We build rack servers whose drives are changed from the front while the server runs.
We need a hot-swap tray that carries one 3.5-inch drive in our existing bay.

1. Volume: 200,000 a year, middle price. Unit cost matters, but so does a smooth swap.
2. Drive: SFF-8301, 101.6 x 147 x 26.1 mm, up to 0.75 kg, held by its bottom holes, side play under 1 mm. Supply its screws. A 2.5-inch drive (SFF-8201) must also fit by its bottom holes.
3. Bay: takes a body 106.2 mm wide and 27 mm high, with nothing below the underside. Rear stops lie 174 mm behind the bay's front edge; the drive's connector end lies 3.8 mm before them.
4. The backplane socket reaches 8 mm forward of the stops, from 2 mm left to 45 mm right of centre.
5. The bay's left wall has a slot for drawing the tray in: 7.4 mm long, starting 4.1 mm behind the front edge, 5 to 22 mm above the underside, with 4 mm free beyond the wall.
6. The connector needs up to 50 N over its last 4 mm, in and out. The hand should give at most 20 N, without tools.
7. The tray locks itself. One finger releases it within 4 mm and 10 N; the grip then stands at least 15 mm out.
8. Controls survive a 50 N pull or push, and 500 insertions.
9. Static must drain before the connector mates, across gaps of 0.4 to 1.2 mm above and at the right. An earthed metal screen closes the front.
10. Air: 0.7 l/s front to back for a 10 W drive, at 10 Pa at most.
11. Two backplane lamps, 51.6 mm right of centre, 5.3 and 8.4 mm up, must show at the front.
12. Empty mass up to 200 g; at most 12 mm in front of the bay.
13. Indoor use; plastics to UL 94 V-0.
14. We have presses, moulding, machining and assembly, and regular suppliers of castings, turned parts, springs, fasteners, plating, printing and cables.

## Design

**The drive uses up the height**

The bay gives me 27 mm and the drive takes 26.1, so 0.9 mm is left. That settles the layout. A closed box is out: a 0.8 mm floor and a 0.6 mm lid around the drive come to 27.5 mm. So the tray is an open pan of 0.8 mm galvanised steel, with the drive's top bare at 26.9 mm and side walls 13 mm high. A cover of 0.6 mm steel sits only over the front 22.5 mm, ahead of the drive, which starts at 25.7 mm. A moulded pan would have to be just as thin, and would give neither earth path nor screen.

The floor is too thin for an ordinary 6-32 flat head. I use undercut heads, 6 mm across and 0.7 mm high at 100 degrees. They end 0.1 mm short of the drive, so they pull the floor against it. They are special, so four go in a bag with each tray. The 2.5-inch drive has all four of its holes. One lies 4.95 mm from a hole of the larger drive, centre to centre, so their 5 and 6 mm countersinks run together at the underside. Only one drive is in the tray at a time, so the heads never meet. The cones part 0.23 mm up, and the holes, 3.6 and 4.6 mm wide, leave a web of 4.95 - 4.1 = 0.85 mm.

Across the width, the drive and two walls leave 3.0 mm. I put 0.6 mm at the left and the rest at the right, where the lamps are. Three tabs bent from the right wall stand 2.2 mm inside it, guide the drive and leave a lane for light. The floor is cut back to 168 mm across the socket's width, and the wall tips run on to 176.5 mm to meet the bay's stops.

**Turning 50 N into a light push**

A plain pull handle would need the connector's full 50 N against the 20 N allowed, so the front needs a lever. Its pin stands 11.6 mm inside the bay's left wall. A toe reaches up to 15 mm from the pin into the bay's slot, and the finger pad lies 63 mm the other way. Closing therefore takes at most 50 x 15 / 63 = 12 N, plus about 0.5 N for the spring. A heel ahead of the toe presses on the bay's front edge and pries the tray out again. From 17 to 42 degrees open it moves the tray about 5.3 mm, which covers the connector's 4 mm. At 42 degrees the toe has left the slot and its back lands on a block in the bezel, so the lever becomes the pull handle.

A torsion spring round the pin throws the lever out on release. The heel stops it at about 17 degrees, with the pad 63 x sin 17 = 18 mm out.

The lock has to turn a push straight back into a sideways movement. A sliding button would need a wedge for that, with more rubbing faces. I let the button rock on an upright 2 mm pin instead: its face moves back and its catch moves right, out of a hook in the lever. The overlap is 1.2 mm, which takes about 11 degrees, or 3.2 mm at the middle of the face. The meeting faces slope 15 degrees, so a pull on the lever passes close to the button's pin and hardly turns it. A ramp on the hook pushes the catch aside on closing. The lever can go 0.45 mm past its latched place before it meets its stop, so the catch has room to snap in.

The lever's five vents leave two rails 2 mm thick and 8.6 mm deep. A 50 N pull at the pad gives 50 x 42 / 49 = 43 MPa there. That is too close to the roughly 55 MPa at which PC-ABS yields, so the lever is PBT-GF30 V0. Bezel and button are PC-ABS V0.

**Earth, light and air past a full-width drive**

I first consider earthing fingers cut from the cover itself. In 0.6 mm steel, 11 mm long and pressed in 1.2 mm, they would see 1.5 x 210,000 x 0.6 x 1.2 / 11² = 1,900 MPa, and would stay flat. So the fingers are separate, of 0.1 mm stainless spring strip: three on the cover, one on the right wall. They stand 1.6 mm proud and clip into slots by their own spring. Each is rooted at the rear and slides at its front foot. When the tray is home, the top crests lie about 7 mm behind the bay's edge and the side one about 4.4 mm, so all four touch before the connector's last 4 mm.

The cover's rear wall is the screen. It ends in a foot clamped between floor and bezel by four screws, which shuts the seam and bonds cover to pan.

Lamps on the tray would need contacts of their own. A twin light pipe of clear polycarbonate, 1.2 mm thick at its thinnest, brings the backplane's light forward along the right wall instead. Plain polycarbonate would miss V-0, so I specify a clear flame-retardant grade that is rated V-0 at 1.2 mm.

Air meets the lever's vents first, about 400 mm² at their narrowest. At 0.7 l/s that is 1.75 m/s, a velocity head of 1.8 Pa. The 60 holes of 4.8 mm in the screen are far more open.

**Making and joining it**

At 200,000 a year the pan, cover and fingers come from progressive dies. That asks for one thickness per piece, relief slots where holes lie near a bend, and webs of at least one thickness; the screen's are 1.2 mm, and the narrowest, between the two neighbouring drive holes, is 0.85 mm. Those two countersinks are pressed in one stroke and their holes pierced after it, so that they stay round. The plastics are injection moulded. The bezel draws front to rear with 0.6 degrees of draft, and slides form its top, underside and right side. Pins are cold-headed and springs coiled. I buy the screws: five 2 x 5 and four 2.5 x 8 for plastics, and the drive screws.

The side finger clips into the pan, then the light pipe snaps in and slides back 3 mm onto the tabs. The bezel is built up separately with button, lever, springs and pins, and slides on from the front. The cover, with its finger strip, is set down 9 mm behind its place and pushed forward until two lugs snap in; it also traps the heads of both pins. Then come the foot screws, the two front ones below, two on top and one at the side.

**Against the request**

1. Volume: the processes suit it. Cost: not costed; to be worked out before release.
2. Drive: met for the 3.5-inch drive, with 0.7 mm of side play at the light pipe's saddles. Met for the 2.5-inch drive, which is held by all four bottom holes. Its M3 screws, with flat heads 5 mm across, aren't in the bag and must be ordered apart.
3. Bay sizes: met at 106.2 x 27 mm, with the wall tips 174 mm behind the bay's edge; all heads are flush below.
4. Socket: met, with 0.5 mm in front of it.
5. Slot: met; the toe reaches 3.4 mm beyond the wall.
6. Hand force: about 12 N by calculation. Friction and the catch's ramp add to it, so to be tested. Stroke met, 5.3 mm.
7. Release travel met at 3.2 mm, grip met at 18 mm. Button force to be tested.
8. 50 N: 43 MPa in the lever and about 33 MPa in the button's side wall; to be tested, as are the 500 insertions. The fingers are the worry: I estimate 1,100 MPa at the smallest gap, which only spring temper will stand.
9. Static: met by position. The screen leaves a slit at the right where the light pipe passes, so interference is to be tested in the server.
10. Air: not met. I expect about 5 Pa through the tray's front. The gaps round the drive have less area than the lever's vents: with 0.4 mm free above and at the right they come to about 165 mm², where 0.7 l/s runs at 4.2 m/s and costs 11 Pa more, so 16 Pa before friction. With 1.2 mm free it is 9 Pa, and friction along the drive adds at least 4 Pa, the figure for the widest gap, 4.4 mm at the right, at 2.6 m/s. Drive and bay fix these gaps, so I ask you whether the fans can give more than 10 Pa; how much is to be tested with a drive in place.
11. Lamps: the path is there; brightness to be tested, in the flame-retardant grade, which may pass less light.
12. Mass met at 165 g; front met at 9.5 mm.
13. V-0: specified for bezel, lever, button and light pipe, but the rating depends on thickness. Only the light pipe's is fixed, at 1.2 mm. The bezel goes down to 0.9 mm and the lever to 1.1 mm, so their grades must be rated there, or those walls thickened. Indoor use: suited, with galvanised sheet and stainless springs.
14. Means: met; you press, mould and assemble, and your suppliers provide pins, springs and screws.

One trade-off remains. Held by its front with a drive in it, the thin pan should droop about 0.3 mm, an estimate to be tested. The bay leaves at least 0.4 mm above the tray, so its tail should still enter. The height leaves no room for a thicker floor, so if the test shows more droop, the side walls must be made higher.

**Open points**

Three are left, which the model that follows doesn't settle:

- Air: holds up release until the fan pressure is agreed.
- Cost: the unit cost is still to be worked out.
- V-0: the ratings at the thinnest walls of bezel and lever are still to be had from the plastics' makers.

design.py (build123d, millimetres) builds the pieces and their assembly, and ends with product, the parts list, where each made piece names the folder of its shop programs. Its other words: bodies: what moves as one, the first standing still; joins: how the copies of a body hold; joints: a tree, each at 0 in the pose drawn; after: joints that move first; holds_by: the pair that keeps a setting, or hand, or load; flexible: thin and springy; stops: copies that meet at the end of a range; springs: their two ends; order: each copy with the way it comes from, and how far; show: about six seconds of the product at work; beside: lies by the product; part_of: the larger machine; carries: the load of its use; yearly: how many are made in a year; spec: the ratings, loads, sizes and flows of such a product; turn: leaves its place by turning; aside: pushed off its place meanwhile; tools: tool points with their payload.

FILE: design.py
"""3.5-inch hot-swap drive tray. x runs across from the tray's middle, y back from the cover's front edge."""
from math import cos, degrees, radians, sin, tan

from build123d import *


WIDTH, HEIGHT = 106.2, 27
MID, OUTSIDE = HEIGHT / 2, WIDTH / 2
WALL, DRAFT, CORNER_R = 2, 0.6, 0.6  # of the mouldings
SEAT_PLAY, RUN_PLAY, SHEET_PLAY = 0.1, 0.2, 0.3

# Pan; the tips of its walls land on the bay's rear stops, which set the depth
PAN_T, PAN_R, PAN_L, WALL_H, TIP_R = 0.8, 0.65, 176.5, 13, 2
INSIDE, BEND_TOP = OUTSIDE - PAN_T, PAN_T + PAN_R
DRIVE_W, DRIVE_END = 101.6, 172.7  # SFF-8301 drive, 101.6 x 147 x 26.1, and the y of its connector end
DRIVE_PLAY = 0.6, 0.2  # to the left wall, and to the clips at the right
DRIVE_X = -INSIDE + DRIVE_PLAY[0] + DRIVE_W / 2
# SFF-8301 bottom holes for 6-32 screws, and SFF-8201 holes for M3 screws; two countersinks run together, as only one drive is in at a time
LARGE_HOLES = [(DRIVE_X + s * 95.25 / 2, DRIVE_END - 41.28 - y) for s in (-1, 1) for y in (0, 44.45)]
SMALL_HOLES = [(DRIVE_X + DRIVE_W / 2 - 4.07 - x, DRIVE_END - y) for x, y in ((0, 14), (61.72, 14), (0, 90.6), (61.72, 90.6))]
LARGE_D, SMALL_D = 4.6, 3.6
RELIEF_L, RELIEF_Z, RELIEF_ANGLE = 8, 2, 35  # the reliefs begin so far round the left bend, which leaves the countersinks a rim
LARGE_HEAD, SMALL_HEAD, DRIVE_CONE = 6, 5, 100  # sunk from below for the flat heads of drive-tray screws
WINDOWS = [(DRIVE_X, 51, 77, 42), *[(DRIVE_X + s * 24.4, 117.5, 28.5, 59.5) for s in (-1, 1)]]  # x, y, width, length
WINDOW_R = 5
STEP_X, STEP_Y, STEP_R = (-2.5, 46), 168, 1  # room for the backplane's socket
EASE = 2.5  # lead-in under the right wall's tip
LIP_X, LIP_L = 49.5, 15.5  # the right wall's lip rests in a slot of the bezel
NOTCH = [(LIP_L, WALL_H - BEND_TOP), (17, 10.5), (22, 10.5), (24, WALL_H)]
CAM_GAP_Y, CAM_GAP_Z = 18, 5  # the left wall is cut down for the lever's toe and heel
CLIP_Y, CLIP_W, CLIP_GAP = (41, 98.5, 156), 4.5, 8
CLIP_H, CLIP_GAP_H = 5.6, 7.3  # the gap is higher by a punch's width
CLIP_X, CLIP_ROOT, CLIP_KNEE, CLIP_ANGLE = DRIVE_X + DRIVE_W / 2 + DRIVE_PLAY[1], INSIDE - BEND_TOP, 2.9, 62
CLIP = [(CLIP_ROOT, PAN_T / 2), (INSIDE + PAN_T / 2, PAN_T / 2), (INSIDE + PAN_T / 2, CLIP_KNEE),
        (CLIP_X + PAN_T / 2, CLIP_KNEE + (INSIDE - CLIP_X) / tan(radians(CLIP_ANGLE))), (CLIP_X + PAN_T / 2, CLIP_H)]

# Earthing fingers clip into their sheet. The base lies under it, the arch rises over the rear slot's edge, and the foot
# snaps under the front slot's edge, where it slides. The root is bent LEAF_FREE further than it sits, so all three press.
LEAF_T, LEAF_W, LEAF_FREE = 0.1, 4.6, 5
LEAF_ROOT, LEAF_BASE, LEAF_FOOT, STRIP_X, SIDE_BASE_W, TONGUE_Y = 1.4, 3.6, (11.2, 12.4), (-37.5, 41), 6.4, 16.6
LEAF_STEP, LEAF_STEP_R = 45, 0.5  # the root steps up against the rear slot's rear edge, which keeps the finger from sliding back
CREST, KNEE = (7.5, 1.8, 8), (10.7, 1.2, 0.5)  # forward of the rear slot, above the sheet, radius
SLOT_L, SLOT_W, SLOT_PITCH = 5.4, 1.8, 10.9
FINGER_X, FINGER_Y = (-33.8, 0, 37.5), 17.6
SIDE_Y, SIDE_Z = 14.7, 7

# Cover
COVER_T, COVER_R, COVER_L, CORNER_GAP = 0.6, 0.6, 22.5, 1.5
COVER_X, UNDER, FLANGE_END = INSIDE - SHEET_PLAY, HEIGHT - COVER_T, COVER_L - CORNER_GAP
RIGHT_FLANGE_Z, FLANGE_R = WALL_H + SEAT_PLAY, 3
LEFT_FLANGE_Z = 22.4
LUG_X, LUG_Y, LUG_SLOT = 16.5, (7.5, 17), (4.6, 1.8)
SIGHT_SLOTS, SIGHT_SLOT = [(-25.2, 16), (27.2, 16)], (7, 2.8)
TONGUES = [(x, SIGHT_SLOT[0] - 2) for x, _ in SIGHT_SLOTS] + [(s * LUG_X, LUG_SLOT[0] - 2) for s in (-1, 1)]  # x, width
PEGS, PEG_D, PEG_H = [(-10.2, 11.4), (27, 10)], 1.5, 0.3
DIMPLES = [(3.4, 2), (15.8, 3.4)]  # y, diameter of the flat
DIMPLE_Z, DIMPLE_H, DIMPLE_HOLE = 22.2, 0.8, 2.2
# The foot of the rear shield wall is clamped between floor and bezel, which shuts the seam and bonds cover to pan
SHIELD_X, FOOT_Y, FOOT_HOLE = COVER_X - CORNER_GAP, 13.5, 3.3
EAR_Z = (2.5, 25.3)  # between its bends the shield wall reaches out to the pan's left wall
VENT_D, VENT_X, VENT_Z, VENT_PITCH, VENT_RISE, VENT_ROWS, VENT_COLUMNS = 4.8, -45, 5.7, 6, 5.2, 4, 15
VENTS = [(VENT_X + VENT_PITCH * (i + j % 2 / 2), VENT_Z + VENT_RISE * j) for j in range(VENT_ROWS) for i in range(VENT_COLUMNS)]

# Screws and pins; the cover traps the pins' heads
SCREW_D, SCREW_L, SCREW_HEAD, PILOT_D = 2, 5, 3.8, 1.6
TOP_SCREWS, TOP_HOLE = [(s * 44.3, 16) for s in (-1, 1)], 3
SIDE_SCREW = Plane.YZ.offset(COVER_X) * Pos(DIMPLES[1][0], DIMPLE_Z)
SINK, FRONT_SCREWS = 0.55, [(s * 32, 10) for s in (-1, 1)]  # under the floor; their tips lie behind the sweep of lever and button
FOOT_SCREW_D, FOOT_SCREW_L, FOOT_SCREW_HEAD, FOOT_PILOT_D = 2.5, 8, 4.7, 2
FOOT_SCREWS = [(-44.3 + i * 29, 17.5) for i in range(4)]  # through floor and foot
DRIVE_SCREW_D, DRIVE_SCREW_L = 3.5, 4  # 6-32 UNC, 3.2 deep in the drive
DRIVE_HEAD_H = 0.7  # the head is undercut, so that it ends within the floor and draws it against the drive
LOOSE_SCREWS = [(-OUTSIDE - LARGE_HEAD, 60 + 8 * i) for i in range(4)]  # the four drive screws are supplied with the tray
# The floor's countersinks: places, hole, head, cone
SINKS = [(LARGE_HOLES, LARGE_D, LARGE_HEAD, DRIVE_CONE), (SMALL_HOLES, SMALL_D, SMALL_HEAD, DRIVE_CONE),
         (FRONT_SCREWS, SCREW_HEAD - 2 * SINK, SCREW_HEAD, 90), (FOOT_SCREWS, FOOT_SCREW_HEAD - 2 * SINK, FOOT_SCREW_HEAD, 90)]
PIVOT, PIVOT_SIGHT, ROCKER, ROCKER_SIGHT = (-41.5, 6.5), 5.2, (18.8, 2.8), 3.4
PIVOT_D, PIVOT_HEAD, ROCKER_D, ROCKER_HEAD = 3, 6, 2, 4.2
PIN_L, PIN_HEAD_H, PIN_TIP = 23.5, 1, 0.3
PIN_SEAT = UNDER - PIN_HEAD_H - SHEET_PLAY

# Bezel
FACE_Y, RAIL_H, RAIL_SLOPE, NOSE_R, NOSE_BEVEL, FRAME_R = -6.3, 5, 10, 1.5, 2, 1.2
RAIL = [(-55, -2.1), (-32.5, FACE_Y), (-30, FACE_Y), (-27.5, -3.3), (14.2, -3.3), (14.6, FACE_Y), (24.5, FACE_Y), (27, -4.5), (48, -4.5)]
COLUMN_X, COLUMN_FRONT_X, COLUMN_R, COLUMN_BEVEL = 44.9, 52.4, 2, 1.4
BODY_X, BODY_L, BODY_TOP = COVER_X - COVER_T - SHEET_PLAY, COVER_L - COVER_T - SHEET_PLAY, UNDER - PEG_H
BODY = [(-BODY_X, 0), (BODY_X, 0), (BODY_X, BODY_L), (0.3 - BODY_X, BODY_L)]
TOP_DECK, LOW_DECK = HEIGHT - RAIL_H + WALL, RAIL_H - WALL
BACK_Y, SIDE_IN, FOOT_TOP = 17.5, 49.5, PAN_T + COVER_T  # inside of back wall and right wall; seat on the cover's foot
CHAMBER_X, CHAMBERS = 45.8, ((3.1, 10.1), (11.9, 20.4))  # hollows behind the column; the light pipe lies in the lower
RIB_T, RIB_X, RIM_Y, BOSS_D, BOSS_H = 1.2, (-29.5, PEGS[0][0], 8, PEGS[1][0]), 18.5, 5.2, 10.2
STOP_X, STOP_Y, BUTTON_STOP_X = 9.3, 5.95, 41  # the ribs that stop lever and button
BACK_VENTS = [(-31.5, 7.5), (12.5, 19.5), (23, 31)]  # from x, to x: the back wall is open between its ribs
LIP_SLOT, DIMPLE_X = (WALL_H - PAN_T, WALL_H + RUN_PLAY), COVER_X - COVER_T - DIMPLE_H
WAYS, WAY_Z = [(1.3, 6.7), (11, BODY_L)], (3.8, 9.7)  # in the right wall, for the side finger's foot and the light pipe

# Springs
COIL_X, COIL_D, COIL_WIRE, COIL_FREE, POST_D, POST_L = 35, 6, 0.6, 25.5, 4.2, 2.5
COIL_L = BACK_Y - FACE_Y - WALL
WIRE_D, WIND_R, WIND_PITCH, WIND_TURNS, WIND_PRELOAD = 0.8, 2.4, 1.05, 8, 55
LEVER_LEG, BEZEL_LEG_ANGLE, CRADLE_T = 10, 50, 1.5
BEZEL_LEG = (BACK_Y - PIVOT[1] - (WIND_R + WIRE_D / 2) * cos(radians(BEZEL_LEG_ANGLE))) / sin(radians(BEZEL_LEG_ANGLE))

# Lever, in the tray's frame as it lies when latched. Closing, its toe pries the tray into the bay. Released, it pops out
# until its heel meets the bay's front; pulled on, the heel pries the tray out and the toe leaves the bay's slot.
# The bay is the server maker's own: its left wall is taken to begin at y = 2.5, and its slot to run from 6.6 to 14
POP_OUT, FULL_OPEN = 17, 42
WIND_ANGLE = 360 * WIND_TURNS + 180 - POP_OUT - BEZEL_LEG_ANGLE
WIND_H = WIND_PITCH * WIND_ANGLE / 360
LEVER_H, LEVER_Y, LEVER_BACK = 16, -3.1, 5.5
LEVER_FRONT = [(-52.4, -2.3), (-33.3, -7), (-32, -6.6), (-29, LEVER_Y), (13.5, LEVER_Y), (16, -4.5), (17.8, -7), (26, -7)]
LEVER_REAR = [(26.3, -3.3), (21.6, -3.3), (21.4, -0.9), (20.9, -0.4), (16.2, -0.4), (13.8, LEVER_BACK)]
TOE = [(-21, LEVER_BACK), (-38, 9.4), (-41.5, 10.8), (-47, 10.8), (-56.2, 9), (-56.5, 6.7), (-49, 6.5)]  # gusset, hub and toe
HEEL = [(-48.7, 1), (-52.6, -1.2)]
GRILLE_X, GRILLE_PITCH, GRILLE_W, GRILLE_H, LAST_VENT_W = -30.6, 10.3, 7.8, LEVER_H - 2 * WALL, 4.2
GRILLE = [(GRILLE_X + i * GRILLE_PITCH + w / 2, w) for i, w in enumerate([GRILLE_W] * 4 + [LAST_VENT_W])]  # x, width
DISH_X, DISH_W = -41, 12
HOOD = [(27, -5.9), (18.8, -5.8), (18.8, -4), (21.6, -3.25), (21.6, -2.6), (19.6, -0.2), (27, -0.2)]  # hook and closing ramp at its rear
HOOD_H = 13
# Hollows in its back (from x, to x, floor y, height) for the coil, the coil's leg and the last vent's mouth
LEVER_CORING = [(-45.5, -33.3, LEVER_Y + WALL, 10), (PIVOT[0], -29.5, PIVOT[1] - WIND_R - WIRE_D / 2, 10), (12, 16.5, 0.8, GRILLE_H - 0.3)]

# Button, in the tray's frame. Pressed, it rocks about its pin and draws the catch out of the lever's hood.
BUTTON_X, BUTTON_BACK, PRESS = (27, 43), 0.7, 17
CATCH, CATCH_H = [(20.4, -3.67), (20.4, -4.3), (21.1, -4.9), (27.5, -4.9), (27.5, -2.2), (25.9, -2.2)], 11
HUB_D, TAIL_X, TAIL_Y, TAIL_REST = 4.6, (16.8, 20.2), 13, 3
ARM = [(38, BUTTON_BACK), (28.5, 3.2), (23.5, 3.2), (TAIL_X[1], 4.8), (TAIL_X[1], TAIL_Y), (TAIL_X[0], TAIL_Y),
       (TAIL_X[0], ROCKER[1]), (ROCKER[0], 0.5), (22, 0.5), (24, -0.6), (28.5, -0.6)]

# Twin light pipe, from the backplane's lamps along the right wall to two windows
LENS_X, LENS_W, PIPE_Z, PIPE_H, PIPE_T = 47.4, 2.2, (5.3, 8.4), 1.8, 1.2
PIPE_X, JOG_Y, JOG_R = INSIDE - SEAT_PLAY, (9, 21), 6
TIE_L, PIPE_STOP_X = 1.6, 49
SWELL_T, SWELL_Y = 1.7, (6, 12)  # between the clips the pipes are thicker, for stiffness and the melt's flow
TIE_Y, PIPE_STOP_Y = FACE_Y + WALL + SEAT_PLAY, BODY_L + SEAT_PLAY  # a tie behind the column and a tab before the shield wall keep it in place
# At each clip a saddle stands on the tab, and its barb snaps under the top of the wall's gap, so the pipe can neither lift nor roll.
# The saddle's sloping top leads the drive past the pipe
SADDLE_X, SADDLE_Z, BARB_X = CLIP_X - SEAT_PLAY, (CLIP_H + SEAT_PLAY, 9.5, WALL_H - 0.4), OUTSIDE - SEAT_PLAY
SADDLE = [(SADDLE_X, SADDLE_Z[0]), (PIPE_X, SADDLE_Z[0]), (BARB_X, CLIP_GAP_H - 0.6), (BARB_X, CLIP_GAP_H - SEAT_PLAY), (PIPE_X, CLIP_GAP_H - SEAT_PLAY),
          (PIPE_X, SADDLE_Z[2]), (PIPE_X - PIPE_T / 2, SADDLE_Z[2]), (SADDLE_X, SADDLE_Z[1])]
PIPE_OUT = [(LENS_X + LENS_W / 2, FACE_Y), (LENS_X + LENS_W / 2, JOG_Y[0]), (PIPE_X, JOG_Y[1]), (PIPE_X, PAN_L - EASE)]
PIPE_IN = [(x - w, y + dy) for (x, y), w, dy in zip(PIPE_OUT, (LENS_W, LENS_W, PIPE_T, PIPE_T), (0, 0.5, 0.5, 0))]


def across(y):
    """The upright plane at y, drawn in x and z; it faces the front."""
    return Plane.XZ.offset(-y)


def span(u0, u1, v0, v1, mode=Mode.ADD):
    """A rectangle between its edges."""
    with Locations(((u0 + u1) / 2, (v0 + v1) / 2)):
        Rectangle(abs(u1 - u0), abs(v1 - v0), mode=mode)


def outline(points, mode=Mode.ADD):
    """A polygon through its corners, taken anticlockwise."""
    turn = sum(a[0] * b[1] - a[1] * b[0] for a, b in zip(points, points[1:] + points[:1]))
    Polygon(*(points if turn > 0 else points[::-1]), align=None, mode=mode)


def corners(sketch, points):
    """The sketch's vertices that lie at these points."""
    return [sketch.vertices().sort_by_distance(point)[0] for point in points]


def formed(points, radius, t):
    """The section of sheet that is bent at the corners of its middle line."""
    with BuildSketch() as section:
        with BuildLine():
            FilletPolyline(*points, radius=radius)
        trace(line_width=t)
    return section.sketch


def arch_line(t):
    """The corners of a finger's middle line in sheet t thick: forward of the rear slot's middle, out, radius."""
    edge, flank = SLOT_W / 2, tan(radians(LEAF_STEP))
    slope = (CREST[1] - LEAF_T) / (CREST[0] - edge)
    run = (t + LEAF_T - slope * SLOT_W) / (flank - slope)
    return [(-LEAF_BASE, 0, 0), (-edge, 0, LEAF_STEP_R), (run - edge, flank * run, LEAF_STEP_R),
            *[(u, t + w, r) for u, w, r in (CREST, KNEE)], (LEAF_FOOT[0], 0, KNEE[2]), (LEAF_FOOT[1], 0, 0)]


def arch(t):
    """A finger's section in y and z, with y = 0 in the middle of its rear slot."""
    line = arch_line(t)
    return formed([(-u, w) for u, w, _ in line], [r for *_, r in line[1:-1]], LEAF_T)


def from_below(places):
    """Planes on the tray's underside."""
    return [Plane(origin=at, z_dir=(0, 0, -1)) for at in places]


def opened(point):
    """Where a point of the lever lies when it is fully open."""
    return (Vector(point) - Vector(PIVOT)).rotate(Axis.Z, -FULL_OPEN) + Vector(PIVOT)


def make_pan():
    t, r = PAN_T, PAN_R
    wall_x = INSIDE + t / 2
    channel = formed([(-wall_x, WALL_H), (-wall_x, t / 2), (wall_x, t / 2), (wall_x, WALL_H)], r + t / 2, t)
    lip = formed([(wall_x, NOTCH[1][1]), (wall_x, WALL_H - t / 2), (LIP_X, WALL_H - t / 2)], r + t / 2, t)
    clip = formed(CLIP, r + t / 2, t)
    with BuildPart() as pan:
        with BuildSketch(across(0)):
            add(channel)
        extrude(amount=-PAN_L)
        fillet(pan.edges().filter_by(Axis.X).group_by(Axis.Y)[-1].group_by(Axis.Z)[-1], TIP_R)
        with BuildSketch() as floor:
            span(*STEP_X, STEP_Y, PAN_L + 2)
            fillet(floor.vertices(), STEP_R)
            for x, y, w, l in WINDOWS:
                with Locations((x, y)):
                    RectangleRounded(w, l, WINDOW_R)
        extrude(amount=t, mode=Mode.SUBTRACT)
        with BuildSketch(Plane.YZ.offset(-INSIDE + r)):  # left wall
            span(0, CAM_GAP_Y, CAM_GAP_Z, WALL_H)
        extrude(amount=-r - t, mode=Mode.SUBTRACT)
        with BuildSketch(*[across(y) for _, y in LARGE_HOLES[:2]]):
            outline([(r - INSIDE, BEND_TOP), (r - INSIDE, RELIEF_Z), (-OUTSIDE, RELIEF_Z), (-OUTSIDE, BEND_TOP - BEND_TOP / tan(radians(RELIEF_ANGLE)))])
        extrude(amount=RELIEF_L / 2, both=True, mode=Mode.SUBTRACT)
        with BuildSketch(Plane.YZ.offset(STEP_X[1] - STEP_R)):  # right wall
            outline([(PAN_L - EASE, 0), (PAN_L, 0), (PAN_L, BEND_TOP + EASE), (PAN_L - EASE, BEND_TOP)])
        extrude(amount=OUTSIDE, mode=Mode.SUBTRACT)
        with BuildSketch(Plane.YZ.offset(CLIP_ROOT)):
            outline([(0, WALL_H), (0, NOTCH[0][1]), *NOTCH])
            with Locations((SIDE_Y, SIDE_Z), (SIDE_Y - SLOT_PITCH, SIDE_Z)):
                Rectangle(SLOT_W, SLOT_L)
            for y in CLIP_Y:
                span(y - CLIP_GAP / 2, y + CLIP_GAP / 2, 0, CLIP_GAP_H)
        extrude(amount=OUTSIDE, mode=Mode.SUBTRACT)
        with BuildSketch(across(0)):
            add(lip)
        extrude(amount=-LIP_L)
        with BuildSketch(*[across(y) for y in CLIP_Y]):  # tabs that hold the light pipe and guide the drive
            add(clip)
        extrude(amount=CLIP_W / 2, both=True)
        for places, d, head, cone in SINKS:
            with Locations(*from_below(places)):
                CounterSinkHole(d / 2, head / 2, t, cone)
    return pan.part

def make_cover():
    t, r = COVER_T, COVER_R
    wall_y, top, foot = COVER_L - t / 2, HEIGHT - t / 2, PAN_T + t / 2
    shield = formed([(FLANGE_END, top), (wall_y, top), (wall_y, foot), (FOOT_Y, foot)], r + t / 2, t)
    with BuildPart() as cover:
        with BuildSketch(across(0)):  # top and end flanges
            RectangleRounded(2 * COVER_X, 2 * HEIGHT, r + t)
            RectangleRounded(2 * (COVER_X - t), 2 * UNDER, r, mode=Mode.SUBTRACT)
            span(-COVER_X, 0, -HEIGHT, LEFT_FLANGE_Z, Mode.SUBTRACT)
        extrude(amount=-FLANGE_END)
        with BuildSketch(Plane.YZ) as flange:
            span(0, FLANGE_END, RIGHT_FLANGE_Z, HEIGHT)
            fillet(corners(flange, [(FLANGE_END, RIGHT_FLANGE_Z)]), FLANGE_R)
        extrude(amount=COVER_X, both=True, mode=Mode.INTERSECT)
        with BuildSketch(Plane.YZ):  # shield wall and foot
            add(shield)
        extrude(amount=SHIELD_X, both=True)
        with BuildSketch(across(COVER_L)):
            span(-COVER_X, -SHIELD_X, *EAR_Z)
        extrude(amount=t)
        with BuildSketch(across(COVER_L)):
            with Locations(VENTS):
                Circle(VENT_D / 2)
        extrude(amount=t, mode=Mode.SUBTRACT)
        with Locations([(x, y, FOOT_TOP) for x, y in FOOT_SCREWS]):
            Hole(FOOT_HOLE / 2, t)
        with BuildSketch(Plane.XY.offset(UNDER)):
            with Locations([(x, y) for x in FINGER_X for y in (FINGER_Y, FINGER_Y - SLOT_PITCH)]):
                RectangleRounded(SLOT_L, SLOT_W, t / 2)
            with Locations([(s * LUG_X, y) for s in (-1, 1) for y in LUG_Y]):
                RectangleRounded(*LUG_SLOT, t / 2)
            with Locations(SIGHT_SLOTS):
                RectangleRounded(*SIGHT_SLOT, t / 2)
            for at, d in ((PIVOT, PIVOT_SIGHT), (ROCKER, ROCKER_SIGHT)):
                with Locations(at):
                    Circle(d / 2)
        extrude(amount=t, mode=Mode.SUBTRACT)
        with Locations([(x, y, HEIGHT) for x, y in TOP_SCREWS]):
            CounterSinkHole(TOP_HOLE / 2, SCREW_HEAD / 2, t, 90)
        for z, mode in ((UNDER, Mode.ADD), (HEIGHT, Mode.SUBTRACT)):  # half-shears, which stand on the bezel's ribs
            with BuildSketch(Plane.XY.offset(z)):
                with Locations(PEGS):
                    Circle(PEG_D / 2)
            extrude(amount=-PEG_H, mode=mode)
        for x, mode in ((COVER_X - t, Mode.ADD), (COVER_X, Mode.SUBTRACT)):  # dimples
            with BuildSketch(Plane.YZ.offset(x)):
                for y, d in DIMPLES:
                    with Locations((y, DIMPLE_Z)):
                        Circle(d / 2 + DIMPLE_H)
            extrude(amount=-DIMPLE_H, taper=45, mode=mode)
        with Locations(SIDE_SCREW):
            Hole(DIMPLE_HOLE / 2, DIMPLE_H + t)
    return cover.part


def make_finger_strip():
    section = arch(COVER_T)
    with BuildPart() as strip:
        with BuildSketch():
            span(*STRIP_X, LEAF_ROOT, LEAF_BASE)
            for x, w in TONGUES:  # they show in the cover's rear slots
                span(x - w / 2, x + w / 2, TONGUE_Y - FINGER_Y, LEAF_ROOT)
        extrude(amount=LEAF_T / 2, both=True)
        with BuildSketch(*[Plane.YZ.offset(x) for x in FINGER_X]):
            add(section)
        extrude(amount=LEAF_W / 2, both=True)
    return strip.part

def make_side_finger():
    section = arch(PAN_T)
    with BuildPart() as finger:
        with BuildSketch(Plane.YZ):
            add(section)
        extrude(amount=LEAF_W / 2, both=True)
        with BuildSketch():
            span(-SIDE_BASE_W / 2, SIDE_BASE_W / 2, LEAF_ROOT, LEAF_BASE)
        extrude(amount=LEAF_T / 2, both=True)
    return finger.part


def bezel_pocket():
    """The room for lever and button, open to the front and to the left."""
    pressed_y = ROCKER[1] + (BUTTON_BACK - ROCKER[1]) / cos(radians(PRESS)) + (BUTTON_STOP_X + WALL / 2 - ROCKER[0]) * tan(radians(PRESS))
    with BuildPart() as pocket:
        with BuildSketch(across(FACE_Y)):
            span(-OUTSIDE - 5, COLUMN_X, RAIL_H, HEIGHT - RAIL_H)
        extrude(amount=FACE_Y - BODY_L, taper=DRAFT)
        with BuildSketch():  # back wall, and the block on which the toe's back lands when the lever is fully open
            root, tip = opened(TOE[3]), opened(TOE[4])
            face = [tuple(root + (tip - root) * share)[:2] for share in (1.15, 0.25)]
            outline([(-WIDTH, BODY_L), (-WIDTH, face[0][1]), *face, (PIVOT[0] - 0.3, face[1][1]), (PIVOT[0], BACK_Y), (WIDTH, BACK_Y), (WIDTH, BODY_L)])
        extrude(amount=HEIGHT, mode=Mode.SUBTRACT)
        for x, y in ((STOP_X, STOP_Y), (BUTTON_STOP_X, pressed_y), (TAIL_X[1] + WALL / 2, TAIL_Y - TAIL_REST)):  # stops: lever shut, button in, button out
            with BuildSketch(across(BACK_Y)):
                span(x - WALL / 2, x + WALL / 2, 0, HEIGHT)
            extrude(amount=BACK_Y - y, taper=DRAFT, mode=Mode.SUBTRACT)
        with BuildSketch(across(BACK_Y)):
            with Locations((COIL_X, MID)):
                Circle(POST_D / 2)
        extrude(amount=POST_L, taper=5, mode=Mode.SUBTRACT)
    return pocket.part


def make_bezel():
    pocket = bezel_pocket()
    with BuildPart() as bezel:
        # face: the indicator column and two rails
        with BuildSketch() as column:
            outline([(COLUMN_X, FACE_Y), (COLUMN_FRONT_X, FACE_Y), (OUTSIDE, 0), (COLUMN_X + FACE_Y * tan(radians(DRAFT)), 0)])
            fillet(corners(column, [(COLUMN_FRONT_X, FACE_Y)]), COLUMN_R)
        extrude(amount=HEIGHT)
        with BuildSketch(Plane.YZ):
            outline([(FACE_Y, HEIGHT - RAIL_H), (FACE_Y + COLUMN_BEVEL, HEIGHT), (FACE_Y, HEIGHT)])
        extrude(amount=OUTSIDE, mode=Mode.SUBTRACT)
        for z, way in ((HEIGHT - RAIL_H - 0.1, 1), (RAIL_H + 0.1, -1)):
            with BuildSketch(Plane.XY.offset(z)) as rail:
                outline([(RAIL[0][0], WALL), *RAIL, (RAIL[-1][0], WALL)])
                fillet(corners(rail, RAIL[2:4] + RAIL[6:8]), NOSE_R)
            extrude(amount=way * (RAIL_H + 0.1), taper=RAIL_SLOPE)
        with BuildSketch(Plane.YZ.offset(RAIL[3][0] + NOSE_R)):  # facets on the noses beside the hinge
            for z, way in ((HEIGHT, -1), (0, 1)):
                outline([(FACE_Y, z), (FACE_Y + NOSE_BEVEL, z), (FACE_Y, z + way * (RAIL_H - 0.5))])
        extrude(amount=-OUTSIDE, mode=Mode.SUBTRACT)
        with BuildSketch(across(0)):
            with Locations((0, MID)):
                RectangleRounded(WIDTH, HEIGHT, FRAME_R)
        extrude(amount=-FACE_Y, taper=DRAFT, mode=Mode.INTERSECT)
        # body between pan and cover
        with BuildSketch(Plane.XY.offset(PAN_T)):
            outline(BODY)
        extrude(amount=BODY_TOP - PAN_T)
        with BuildSketch(Plane.YZ):  # seat on the cover's foot, and lead-ins for the cover
            step = FOOT_Y - SHEET_PLAY
            outline([(step, 0), (BODY_L, 0), (BODY_L, FOOT_TOP + COVER_R), (BODY_L - COVER_R, FOOT_TOP), (step, FOOT_TOP)])
            outline([(BODY_L, BODY_TOP), (BODY_L - COVER_R, BODY_TOP), (BODY_L, BODY_TOP - COVER_R)])
        extrude(amount=OUTSIDE, both=True, mode=Mode.SUBTRACT)
        for z, depth, end, screws in ((TOP_DECK, WALL + 1, SIDE_IN, TOP_SCREWS), (LOW_DECK, -WALL - 1, COLUMN_X - WALL, FRONT_SCREWS + FOOT_SCREWS)):
            with BuildSketch(Plane.XY.offset(z)):  # coring between ribs and bosses
                span(-SIDE_IN, end, 0, RIM_Y)
                with Locations([(x, BODY_L / 2) for x in RIB_X]):
                    Rectangle(RIB_T, BODY_L, mode=Mode.SUBTRACT)
                for places, d in ((screws, BOSS_D), ([PIVOT], PIVOT_HEAD + 2 * RIB_T), ([ROCKER], ROCKER_HEAD + 2 * RIB_T)):
                    with Locations(places):
                        Circle(d / 2, mode=Mode.SUBTRACT)
            extrude(amount=depth, mode=Mode.SUBTRACT)
        with BuildSketch(Plane.XY.offset(TOP_DECK)):
            with Locations(TOP_SCREWS):
                Circle(BOSS_D / 2)
        extrude(amount=UNDER - TOP_DECK)
        with BuildSketch(*[Plane.YZ.offset(s * LUG_X) for s in (-1, 1)]):  # ramped lugs that snap into the cover's slots
            front, rear = (LUG_Y[0] + s * (LUG_SLOT[1] / 2 - RUN_PLAY) for s in (-1, 1))
            outline([(front, TOP_DECK), (rear, TOP_DECK), (rear, BODY_TOP), (front + 0.5, HEIGHT - RUN_PLAY), (front, HEIGHT - RUN_PLAY)])
        extrude(amount=LUG_SLOT[0] / 2 - SHEET_PLAY, both=True)
        add(pocket, mode=Mode.SUBTRACT)
        with BuildSketch(across(BODY_L)):  # plenum and vents in the back wall
            span(-BODY_X + WALL, COLUMN_X - 0.4, RAIL_H, HEIGHT - RAIL_H)
        extrude(amount=BODY_L - BACK_Y - WALL, taper=DRAFT, mode=Mode.SUBTRACT)
        with BuildSketch(across(BACK_Y)):
            for x0, x1 in BACK_VENTS:
                with Locations(((x0 + x1) / 2, MID)):
                    RectangleRounded(x1 - x0, LEVER_H, 1)
        extrude(amount=-WALL, taper=-DRAFT, mode=Mode.SUBTRACT)
        with BuildSketch(Plane.XY.offset(LOW_DECK)):
            with Locations(FOOT_SCREWS):
                Circle(BOSS_D / 2)
        extrude(amount=BOSS_H - LOW_DECK)
        with BuildSketch(across(BODY_L)):  # chambers behind the column, and the light pipe's windows
            for heights in CHAMBERS:
                span(CHAMBER_X, SIDE_IN + 0.2, *heights)
        extrude(amount=BODY_L - FACE_Y - WALL, taper=DRAFT, mode=Mode.SUBTRACT)
        with BuildSketch(across(FACE_Y)):
            with Locations([(LENS_X, z) for z in PIPE_Z]):
                Rectangle(LENS_W + SHEET_PLAY, PIPE_H + SHEET_PLAY)
        extrude(amount=-WALL, mode=Mode.SUBTRACT)
        with BuildSketch(Plane.YZ.offset(BODY_X)):  # right wall: slot for the pan's lip, ways for light pipe and finger, seat for the dimples
            span(0, BODY_L, *LIP_SLOT)
            outline([(BODY_L, LIP_SLOT[0]), (LIP_L + 2, LIP_SLOT[0]), (BODY_L, CHAMBERS[1][0] - SHEET_PLAY)])
            for ends in WAYS:
                span(*ends, *WAY_Z)
        extrude(amount=-WALL, mode=Mode.SUBTRACT)
        with BuildSketch(Plane.YZ.offset(DIMPLE_X)):
            span(0, BODY_L, DIMPLE_Z - DIMPLES[1][1], HEIGHT)
        extrude(amount=WALL, mode=Mode.SUBTRACT)
        for at, d, head in ((PIVOT, PIVOT_D, PIVOT_HEAD), (ROCKER, ROCKER_D, ROCKER_HEAD)):
            with Locations((*at, BODY_TOP)):
                CounterBoreHole((d + SEAT_PLAY) / 2, head / 2 + RUN_PLAY, BODY_TOP - PIN_SEAT, HEIGHT)
        with Locations([(x, y, HEIGHT) for x, y in TOP_SCREWS], from_below(FRONT_SCREWS), SIDE_SCREW):
            CounterSinkHole(PILOT_D / 2, SCREW_HEAD / 2 + 0.1, SCREW_L + 1, 90)
        with Locations(from_below(FOOT_SCREWS)):
            CounterSinkHole(FOOT_PILOT_D / 2, FOOT_SCREW_HEAD / 2 + 0.4, FOOT_SCREW_L + 1, 90)
    return bezel.part


def lever_vents():
    """The prisms that open the lever's five vents and the room for its spring, from behind."""
    with BuildPart() as vents:
        with BuildSketch(across(TOE[1][1])):
            for x, w in GRILLE:
                with Locations((x, MID)):
                    RectangleRounded(w, GRILLE_H, CORNER_R)
        extrude(amount=TOE[1][1] - FACE_Y, taper=DRAFT)
        for x0, x1, y, height in LEVER_CORING:
            with BuildSketch(across(y)):
                with Locations(((x0 + x1) / 2, MID)):
                    RectangleRounded(x1 - x0, height, CORNER_R)
            extrude(amount=y - BACK_Y, taper=-DRAFT)
        x0, x1, y, _ = LEVER_CORING[0]
        with BuildSketch(across(y)):  # a rib cradles the coil in line with the pin
            span(x0 - 1, PIVOT[0] + WIND_R + WIRE_D + 1, MID - CRADLE_T / 2, MID + CRADLE_T / 2)
        extrude(amount=y - PIVOT[1], taper=DRAFT, mode=Mode.SUBTRACT)
        with Locations((*PIVOT, MID)):
            Cylinder(WIND_R + WIRE_D / 2 + RUN_PLAY, 2 * CRADLE_T)
    return vents.part


def lever_hood():
    """The hollow under the lever's end pad, which the catch enters from the right."""
    with BuildPart() as hood:
        with BuildSketch(Plane.YZ.offset(HOOD[0][0])):
            span(2 * FACE_Y, 0, MID - HOOD_H / 2, MID + HOOD_H / 2)
        extrude(amount=-10, taper=DRAFT)
        with BuildSketch():
            outline(HOOD)
        extrude(amount=HEIGHT, mode=Mode.INTERSECT)
    return hood.part


def make_lever():
    vents, hood = lever_vents(), lever_hood()
    with BuildPart() as lever:
        with BuildSketch() as plan:
            outline(LEVER_FRONT + LEVER_REAR + TOE + HEEL)
            fillet(corners(plan, TOE[1:3] + LEVER_FRONT[3:4]), 3)
            fillet(corners(plan, LEVER_FRONT[-2:] + TOE[4::2]), CORNER_R)
        extrude(amount=HEIGHT)
        with BuildSketch(across(LEVER_BACK)):
            span(-WIDTH, WIDTH, MID - LEVER_H / 2, MID + LEVER_H / 2)
        extrude(amount=LEVER_H, both=True, taper=DRAFT, mode=Mode.INTERSECT)
        with BuildSketch(across(LEVER_Y)):  # dish beside the hinge
            with Locations((DISH_X, MID)):
                RectangleRounded(DISH_W, GRILLE_H - 0.2, CORNER_R)
        extrude(amount=5, taper=-DRAFT, mode=Mode.SUBTRACT)
        add([vents, hood], mode=Mode.SUBTRACT)
        with Locations((*PIVOT, HEIGHT)):
            Hole((PIVOT_D + RUN_PLAY) / 2, HEIGHT)
    return lever.part.translate((-PIVOT[0], -PIVOT[1], -MID), transform=True)


def button_hollow():
    """The cup behind the button's face, with the post for its spring."""
    with BuildPart() as hollow:
        with BuildSketch(across(FACE_Y + WALL)):
            with Locations((COIL_X, MID)):
                RectangleRounded(BUTTON_X[1] - BUTTON_X[0] - 2 * WALL, LEVER_H - 2 * WALL, CORNER_R)
        extrude(amount=-BACK_Y, taper=-1)
        with BuildSketch(across(FACE_Y + WALL)):
            with Locations((COIL_X, MID)):
                Circle(POST_D / 2)
                Circle(POST_D / 2 - RIB_T, mode=Mode.SUBTRACT)
        extrude(amount=-POST_L, mode=Mode.SUBTRACT)
    return hollow.part


def make_button():
    hollow = button_hollow()
    with BuildPart() as button:
        with BuildSketch(Plane.XY.offset(MID - LEVER_H / 2)) as plan:
            span(*BUTTON_X, FACE_Y, BUTTON_BACK)
            fillet(plan.vertices().group_by(Axis.Y)[0], CORNER_R)
            outline(ARM)
            with Locations(ROCKER):
                Circle(HUB_D / 2)
        extrude(amount=LEVER_H, taper=DRAFT)
        with BuildSketch(Plane.XY.offset(MID - CATCH_H / 2)):
            outline(CATCH)
        extrude(amount=CATCH_H, taper=DRAFT)
        add(hollow, mode=Mode.SUBTRACT)
        with Locations((*ROCKER, HEIGHT)):
            Hole((ROCKER_D + RUN_PLAY) / 2, HEIGHT)
    return button.part.translate((-ROCKER[0], -ROCKER[1], -MID), transform=True)


def make_light_pipe():
    with BuildPart() as pipe:
        with BuildSketch() as plan:
            outline(PIPE_OUT + PIPE_IN[::-1])
            fillet(corners(plan, PIPE_OUT[1:3] + PIPE_IN[1:3]), JOG_R)
            (neck, full), thin, thick = SWELL_Y, PIPE_X - PIPE_T, PIPE_X - SWELL_T
            for a, b in zip(CLIP_Y, CLIP_Y[1:]):
                outline([(thin, a + neck), (thick, a + full), (thick, b - full), (thin, b - neck)])
        extrude(amount=HEIGHT)
        with BuildSketch(Plane.YZ):
            for z in PIPE_Z:
                span(FACE_Y, PAN_L, z - PIPE_H / 2, z + PIPE_H / 2)
            span(TIE_Y, TIE_Y + TIE_L, *PIPE_Z)
        extrude(amount=OUTSIDE, mode=Mode.INTERSECT)
        with BuildSketch(*[across(y) for y in CLIP_Y]):
            outline(SADDLE)
        extrude(amount=TIE_L / 2, both=True)
        with BuildSketch(across(PIPE_STOP_Y)):
            span(PIPE_STOP_X, PIPE_X - PIPE_T / 2, PIPE_Z[0] - PIPE_H / 2, PIPE_Z[0] + PIPE_H / 2)
        extrude(amount=TIE_L)
    return pipe.part


def pin_profile(d, head):
    """A headed pin's half section; z = 0 is under its head."""
    return [(0, -PIN_L), (d / 2 - PIN_TIP, -PIN_L), (d / 2, PIN_TIP - PIN_L), (d / 2, 0), (head / 2, 0),
            (head / 2, PIN_HEAD_H - PIN_TIP), (head / 2 - PIN_TIP, PIN_HEAD_H), (0, PIN_HEAD_H)]


def headed_pin(d, head):
    with BuildPart() as pin:
        with BuildSketch(Plane.XZ):
            outline(pin_profile(d, head))
        revolve(axis=Axis.Z)
    return pin.part


def make_lever_pin():
    return headed_pin(PIVOT_D, PIVOT_HEAD)


def make_button_pin():
    return headed_pin(ROCKER_D, ROCKER_HEAD)

def make_lever_spring():
    with BuildPart() as spring:
        with BuildLine() as wire:
            coil = Helix(WIND_PITCH, WIND_H, WIND_R, lefthand=True)
            Line((WIND_R, LEVER_LEG), coil @ 0)
            PolarLine(coil @ 1, BEZEL_LEG, -90 - WIND_ANGLE)
        with BuildSketch(across(LEVER_LEG)):
            with Locations((WIND_R, 0)):
                Circle(WIRE_D / 2)
        sweep(path=wire.wire(), is_frenet=True)
    return spring.part


def make_button_spring():
    with BuildPart() as spring:
        with BuildSketch():
            Circle(COIL_D / 2)
            Circle(COIL_D / 2 - COIL_WIRE, mode=Mode.SUBTRACT)
        extrude(amount=COIL_L)
    return spring.part


def flat_head_screw(d, length, head, cone=90, height=None):
    """A countersunk screw with a cross recess, undercut if its head has a height; z = 0 is the top of its head."""
    flare = tan(radians(cone / 2))
    neck = [(head / 2 - height * flare, -height), (d / 2, -height)] if height else [(d / 2, (d - head) / 2 / flare)]
    with BuildPart() as screw:
        with BuildSketch(Plane.XZ):
            outline([(0, 0), (head / 2, 0), *neck, (d / 2, -length), (0, -length)])
        revolve(axis=Axis.Z)
        with BuildSketch(Plane.XZ, Plane.YZ):
            outline([(-0.3 * head, 0), (0.3 * head, 0), (d / 6, -d / 2), (-d / 6, -d / 2)])
        extrude(amount=d / 8, both=True, mode=Mode.SUBTRACT)
    return screw.part


def make_screw():
    return flat_head_screw(SCREW_D, SCREW_L, SCREW_HEAD)


def make_foot_screw():
    return flat_head_screw(FOOT_SCREW_D, FOOT_SCREW_L, FOOT_SCREW_HEAD)


def make_drive_screw():
    return flat_head_screw(DRIVE_SCREW_D, DRIVE_SCREW_L, LARGE_HEAD, DRIVE_CONE, DRIVE_HEAD_H)


if __name__ == "__main__":
    screw, foot_screw, drive_screw = make_screw(), make_foot_screw(), make_drive_screw()
    assembly = Compound(children=[
        Location((0, 0, 0)) * make_pan(),  # Pan-1
        Location((0, 0, 0)) * make_cover(),  # Cover-1
        Location((0, 0, 0)) * make_bezel(),  # Bezel-1
        Location((*PIVOT, MID), (0, 0, -POP_OUT)) * make_lever(),  # Lever-1
        Location((*ROCKER, MID)) * make_button(),  # Button-1
        Location((0, FINGER_Y, UNDER - LEAF_T / 2)) * make_finger_strip(),  # Finger strip-1
        Location((INSIDE - LEAF_T / 2, SIDE_Y, SIDE_Z), (0, 90, 0)) * make_side_finger(),  # Side finger-1
        Location((0, 0, 0)) * make_light_pipe(),  # Light pipe-1
        Location((*PIVOT, PIN_SEAT)) * make_lever_pin(),  # Lever pin-1
        Location((*ROCKER, PIN_SEAT)) * make_button_pin(),  # Button pin-1
        Location((*PIVOT, MID - WIND_H / 2), (0, 0, -90 - POP_OUT)) * make_lever_spring(),  # Lever spring-1
        Location((COIL_X, BACK_Y, MID), (90, 0, 0)) * make_button_spring(),  # Button spring-1
        *[Location((x, y, HEIGHT)) * screw for x, y in TOP_SCREWS],  # Screw
        *[Location((x, y, 0), (180, 0, 0)) * screw for x, y in FRONT_SCREWS],  # Screw
        Location(SIDE_SCREW) * screw,  # Screw-5
        *[Location((x, y, 0), (180, 0, 0)) * foot_screw for x, y in FOOT_SCREWS],  # Foot screw
        *[Location((x, y, 0), (180, 0, 0)) * drive_screw for x, y in LOOSE_SCREWS],  # Drive screw
    ])

SHUT = POP_OUT + degrees((STOP_Y - LEVER_BACK) / (STOP_X - PIVOT[0]))
LEVER_TIP = Vector(LEVER_LEG, -WIND_R).rotate(Axis.Z, -POP_OUT) + Vector(*PIVOT, MID - WIND_H / 2)
BEZEL_TIP = Vector(BEZEL_LEG, WIND_R).rotate(Axis.Z, BEZEL_LEG_ANGLE) + Vector(*PIVOT, MID + WIND_H / 2)
STEEL, SPRING, PLASTIC = "galvanised steel DX51D", "stainless spring steel 301", "PC-ABS V0"
PIN_STEEL, COIL_STEEL = "bolt steel 23MnB4", "stainless steel 304"

LEVER_PLASTIC = "PBT-GF30 V0"
PIPE_SLIDE = (CLIP_GAP - TIE_L) / 2 - SEAT_PLAY
DRIVE_SCREWS = [f"Drive screw-{n}" for n in range(1, 5)]

product = {
    "name": "3.5-inch hot-swap drive tray",
    "yearly": 200000,
    "part_of": "rack server",
    "pieces": {
        "Pan": {"folder": "pan", "material": STEEL, "finish": "zinc steel"},
        "Cover": {"folder": "cover", "material": STEEL, "finish": "zinc steel"},
        "Bezel": {"folder": "bezel", "material": PLASTIC, "finish": "black plastic"},
        "Lever": {"folder": "lever", "material": LEVER_PLASTIC, "finish": "black plastic"},
        "Button": {"folder": "button", "material": PLASTIC, "finish": "black plastic"},
        "Finger strip": {"folder": "finger_strip", "material": SPRING, "finish": "stainless steel", "flexible": True},
        "Side finger": {"folder": "side_finger", "material": SPRING, "finish": "stainless steel", "flexible": True},
        "Light pipe": {"folder": "light_pipe", "material": "PC V0", "finish": "clear"},
        "Lever pin": {"folder": "lever_pin", "material": PIN_STEEL, "finish": "blackened steel"},
        "Button pin": {"folder": "button_pin", "material": PIN_STEEL, "finish": "blackened steel"},
        "Lever spring": {"folder": "lever_spring", "material": SPRING, "finish": "stainless steel"},
        "Button spring": {"folder": "button_spring", "material": COIL_STEEL, "finish": "stainless steel"},
        "Screw": {"bought": "countersunk thread-forming screw for plastics 2 x 5, cross recess", "material": "steel", "finish": "zinc steel", "grams": 0.15,
                  "threads": [{"male": True, "d": SCREW_D, "pitch": -0.6, "from": [0, 0, -0.9], "to": [0, 0, -SCREW_L]}]},
        "Foot screw": {"bought": "countersunk thread-forming screw for plastics 2.5 x 8, cross recess", "material": "steel", "finish": "zinc steel", "grams": 0.3,
                       "threads": [{"male": True, "d": FOOT_SCREW_D, "pitch": -0.8, "from": [0, 0, -1.1], "to": [0, 0, -FOOT_SCREW_L]}]},
        "Drive screw": {"bought": "drive-tray screw 6-32 UNC x 4, undercut flat head 6 across and 0.7 high, 100 degrees, cross recess", "material": "steel", "finish": "zinc steel", "grams": 0.35,
                        "threads": [{"male": True, "d": DRIVE_SCREW_D, "pitch": 0.794, "from": [0, 0, -DRIVE_HEAD_H], "to": [0, 0, -DRIVE_SCREW_L]}]},
    },
    "bodies": {"frame": ["Pan-1"], "lever": ["Lever-1"], "button": ["Button-1"]},
    "joins": [["Finger strip-1", "Cover-1", "snap"], ["Side finger-1", "Pan-1", "snap"], ["Light pipe-1", "Pan-1", "snap"], ["Cover-1", "Bezel-1", "snap"]],
    "beside": DRIVE_SCREWS,
    "joints": [
        {"name": "button", "type": "hinge", "on": "frame", "moves": "button", "at": [*ROCKER, MID], "axis": [0, 0, 1], "range": [0, PRESS]},
        # Only opening needs the button pressed: in closing, the hook's ramp pushes it aside
        {"name": "lever", "type": "hinge", "on": "frame", "moves": "lever", "at": [*PIVOT, MID], "axis": [0, 0, 1],
         "range": [POP_OUT - FULL_OPEN, SHUT], "after": {"button": PRESS}, "holds_by": ["Button-1", "Lever-1"]},
    ],
    "stops": [
        {"joint": "button", "at": 0, "between": ["Button-1", "Bezel-1"]},
        {"joint": "button", "at": PRESS, "between": ["Button-1", "Bezel-1"]},
        {"joint": "lever", "at": POP_OUT - FULL_OPEN, "between": ["Lever-1", "Bezel-1"]},
        {"joint": "lever", "at": SHUT, "between": ["Lever-1", "Bezel-1"]},
    ],
    "springs": [
        {"copy": "Lever spring-1", "from": ["frame", list(BEZEL_TIP)], "to": ["lever", list(LEVER_TIP)]},
        {"copy": "Button spring-1", "from": ["frame", [COIL_X, BACK_Y, MID]], "to": ["button", [COIL_X, FACE_Y + WALL, MID]]},
    ],
    "order": [
        {"put": ["Pan-1"]},
        {"put": ["Side finger-1"], "turn": {"at": [INSIDE + PAN_T / 2, SIDE_Y, SIDE_Z], "axis": [0, 0, 1], "angle": 85}, "from": [-1, 0, 0], "travel": 15},
        # The light pipe's barbs snap in at the front ends of the gaps, beside the tabs; sliding it back sets its saddles on them
        {"put": ["Light pipe-1"], "from": [0, 0, 1], "travel": 15, "aside": {copy: [0, PIPE_SLIDE, 0] for copy in ("Pan-1", "Side finger-1")}},
        {"group": "front", "steps": [
            {"put": ["Bezel-1"]},
            {"put": ["Button spring-1"], "from": [0, -1, 0], "travel": 30},
            {"put": ["Button-1"], "from": [0, -1, 0], "travel": 25},
            {"put": ["Button pin-1"], "from": [0, 0, 1], "travel": 30},
            {"group": "handle", "steps": [{"put": ["Lever-1"]}, {"put": ["Lever spring-1"], "from": [0.3, 1, 0], "travel": 15}]},
            {"put": ["@handle"], "from": [0, -1, 0], "travel": 30},
            {"put": ["Lever pin-1"], "from": [0, 0, 1], "travel": 30}]},
        {"put": ["@front"], "from": [0, -1, 0], "travel": 35},  # over the light pipe and the pan's lip
        {"group": "lid", "steps": [
            {"put": ["Cover-1"]},
            {"put": ["Finger strip-1"], "turn": {"at": [0, FINGER_Y, UNDER + COVER_T / 2], "axis": [-1, 0, 0], "angle": 85}, "path": [[0, 0, -15], [0, -25, 0]]}]},
        {"put": ["@lid"], "path": [[0, 9, 0], [0, 0, 30]]},  # set down behind the bezel and pushed forward, its foot under it
        {"put": [f"Foot screw-{n}" for n in range(1, 5)], "from": [0, 0, -1], "travel": 12},
        {"put": ["Screw-3", "Screw-4"], "from": [0, 0, -1], "travel": 10},
        {"put": ["Screw-1", "Screw-2"], "from": [0, 0, 1], "travel": 10},
        {"put": ["Screw-5"], "from": [1, 0, 0], "travel": 10},
        {"put": DRIVE_SCREWS, "from": [0, 0, 1], "travel": 20},
    ],
    "show": [
        {"move": {"lever": POP_OUT - FULL_OPEN}, "seconds": 0.8},
        {"move": {"lever": POP_OUT - 3}, "seconds": 1.4},
        {"move": {"lever": POP_OUT - 0.5, "button": 11.5}, "seconds": 0.3},  # the ramp rocks the button
        {"move": {"lever": SHUT}, "seconds": 0.15},
        {"move": {"button": 0}, "seconds": 0.15},
        {"move": {"lever": POP_OUT}, "seconds": 1},
        {"move": {"button": PRESS}, "seconds": 0.7},
        {"move": {"lever": 0}, "seconds": 0.4},
        {"move": {"button": 0}, "seconds": 0.5},
    ],
    "carries": [{"on": ["Pan-1"], "newtons": 7.5}],
    "spec": {
        "size": [202, 110, 29],
        "grams": 165,
        "loads": [{"on": "Lever-1", "newtons": 50, "way": [0, -1, 0]}, {"joint": "lever", "newtons": 50}, {"joint": "button", "newtons": 50}],
        "mates": [["Pan-1", "drive 3.5 bay"]],
        "swap": {"pull": [0, -1, 0], "grip": "Lever-1", "release": "button", "tools": False},
        "air": {"in": [0, -1, 0], "watts": 10, "rise": 12},
    },
}
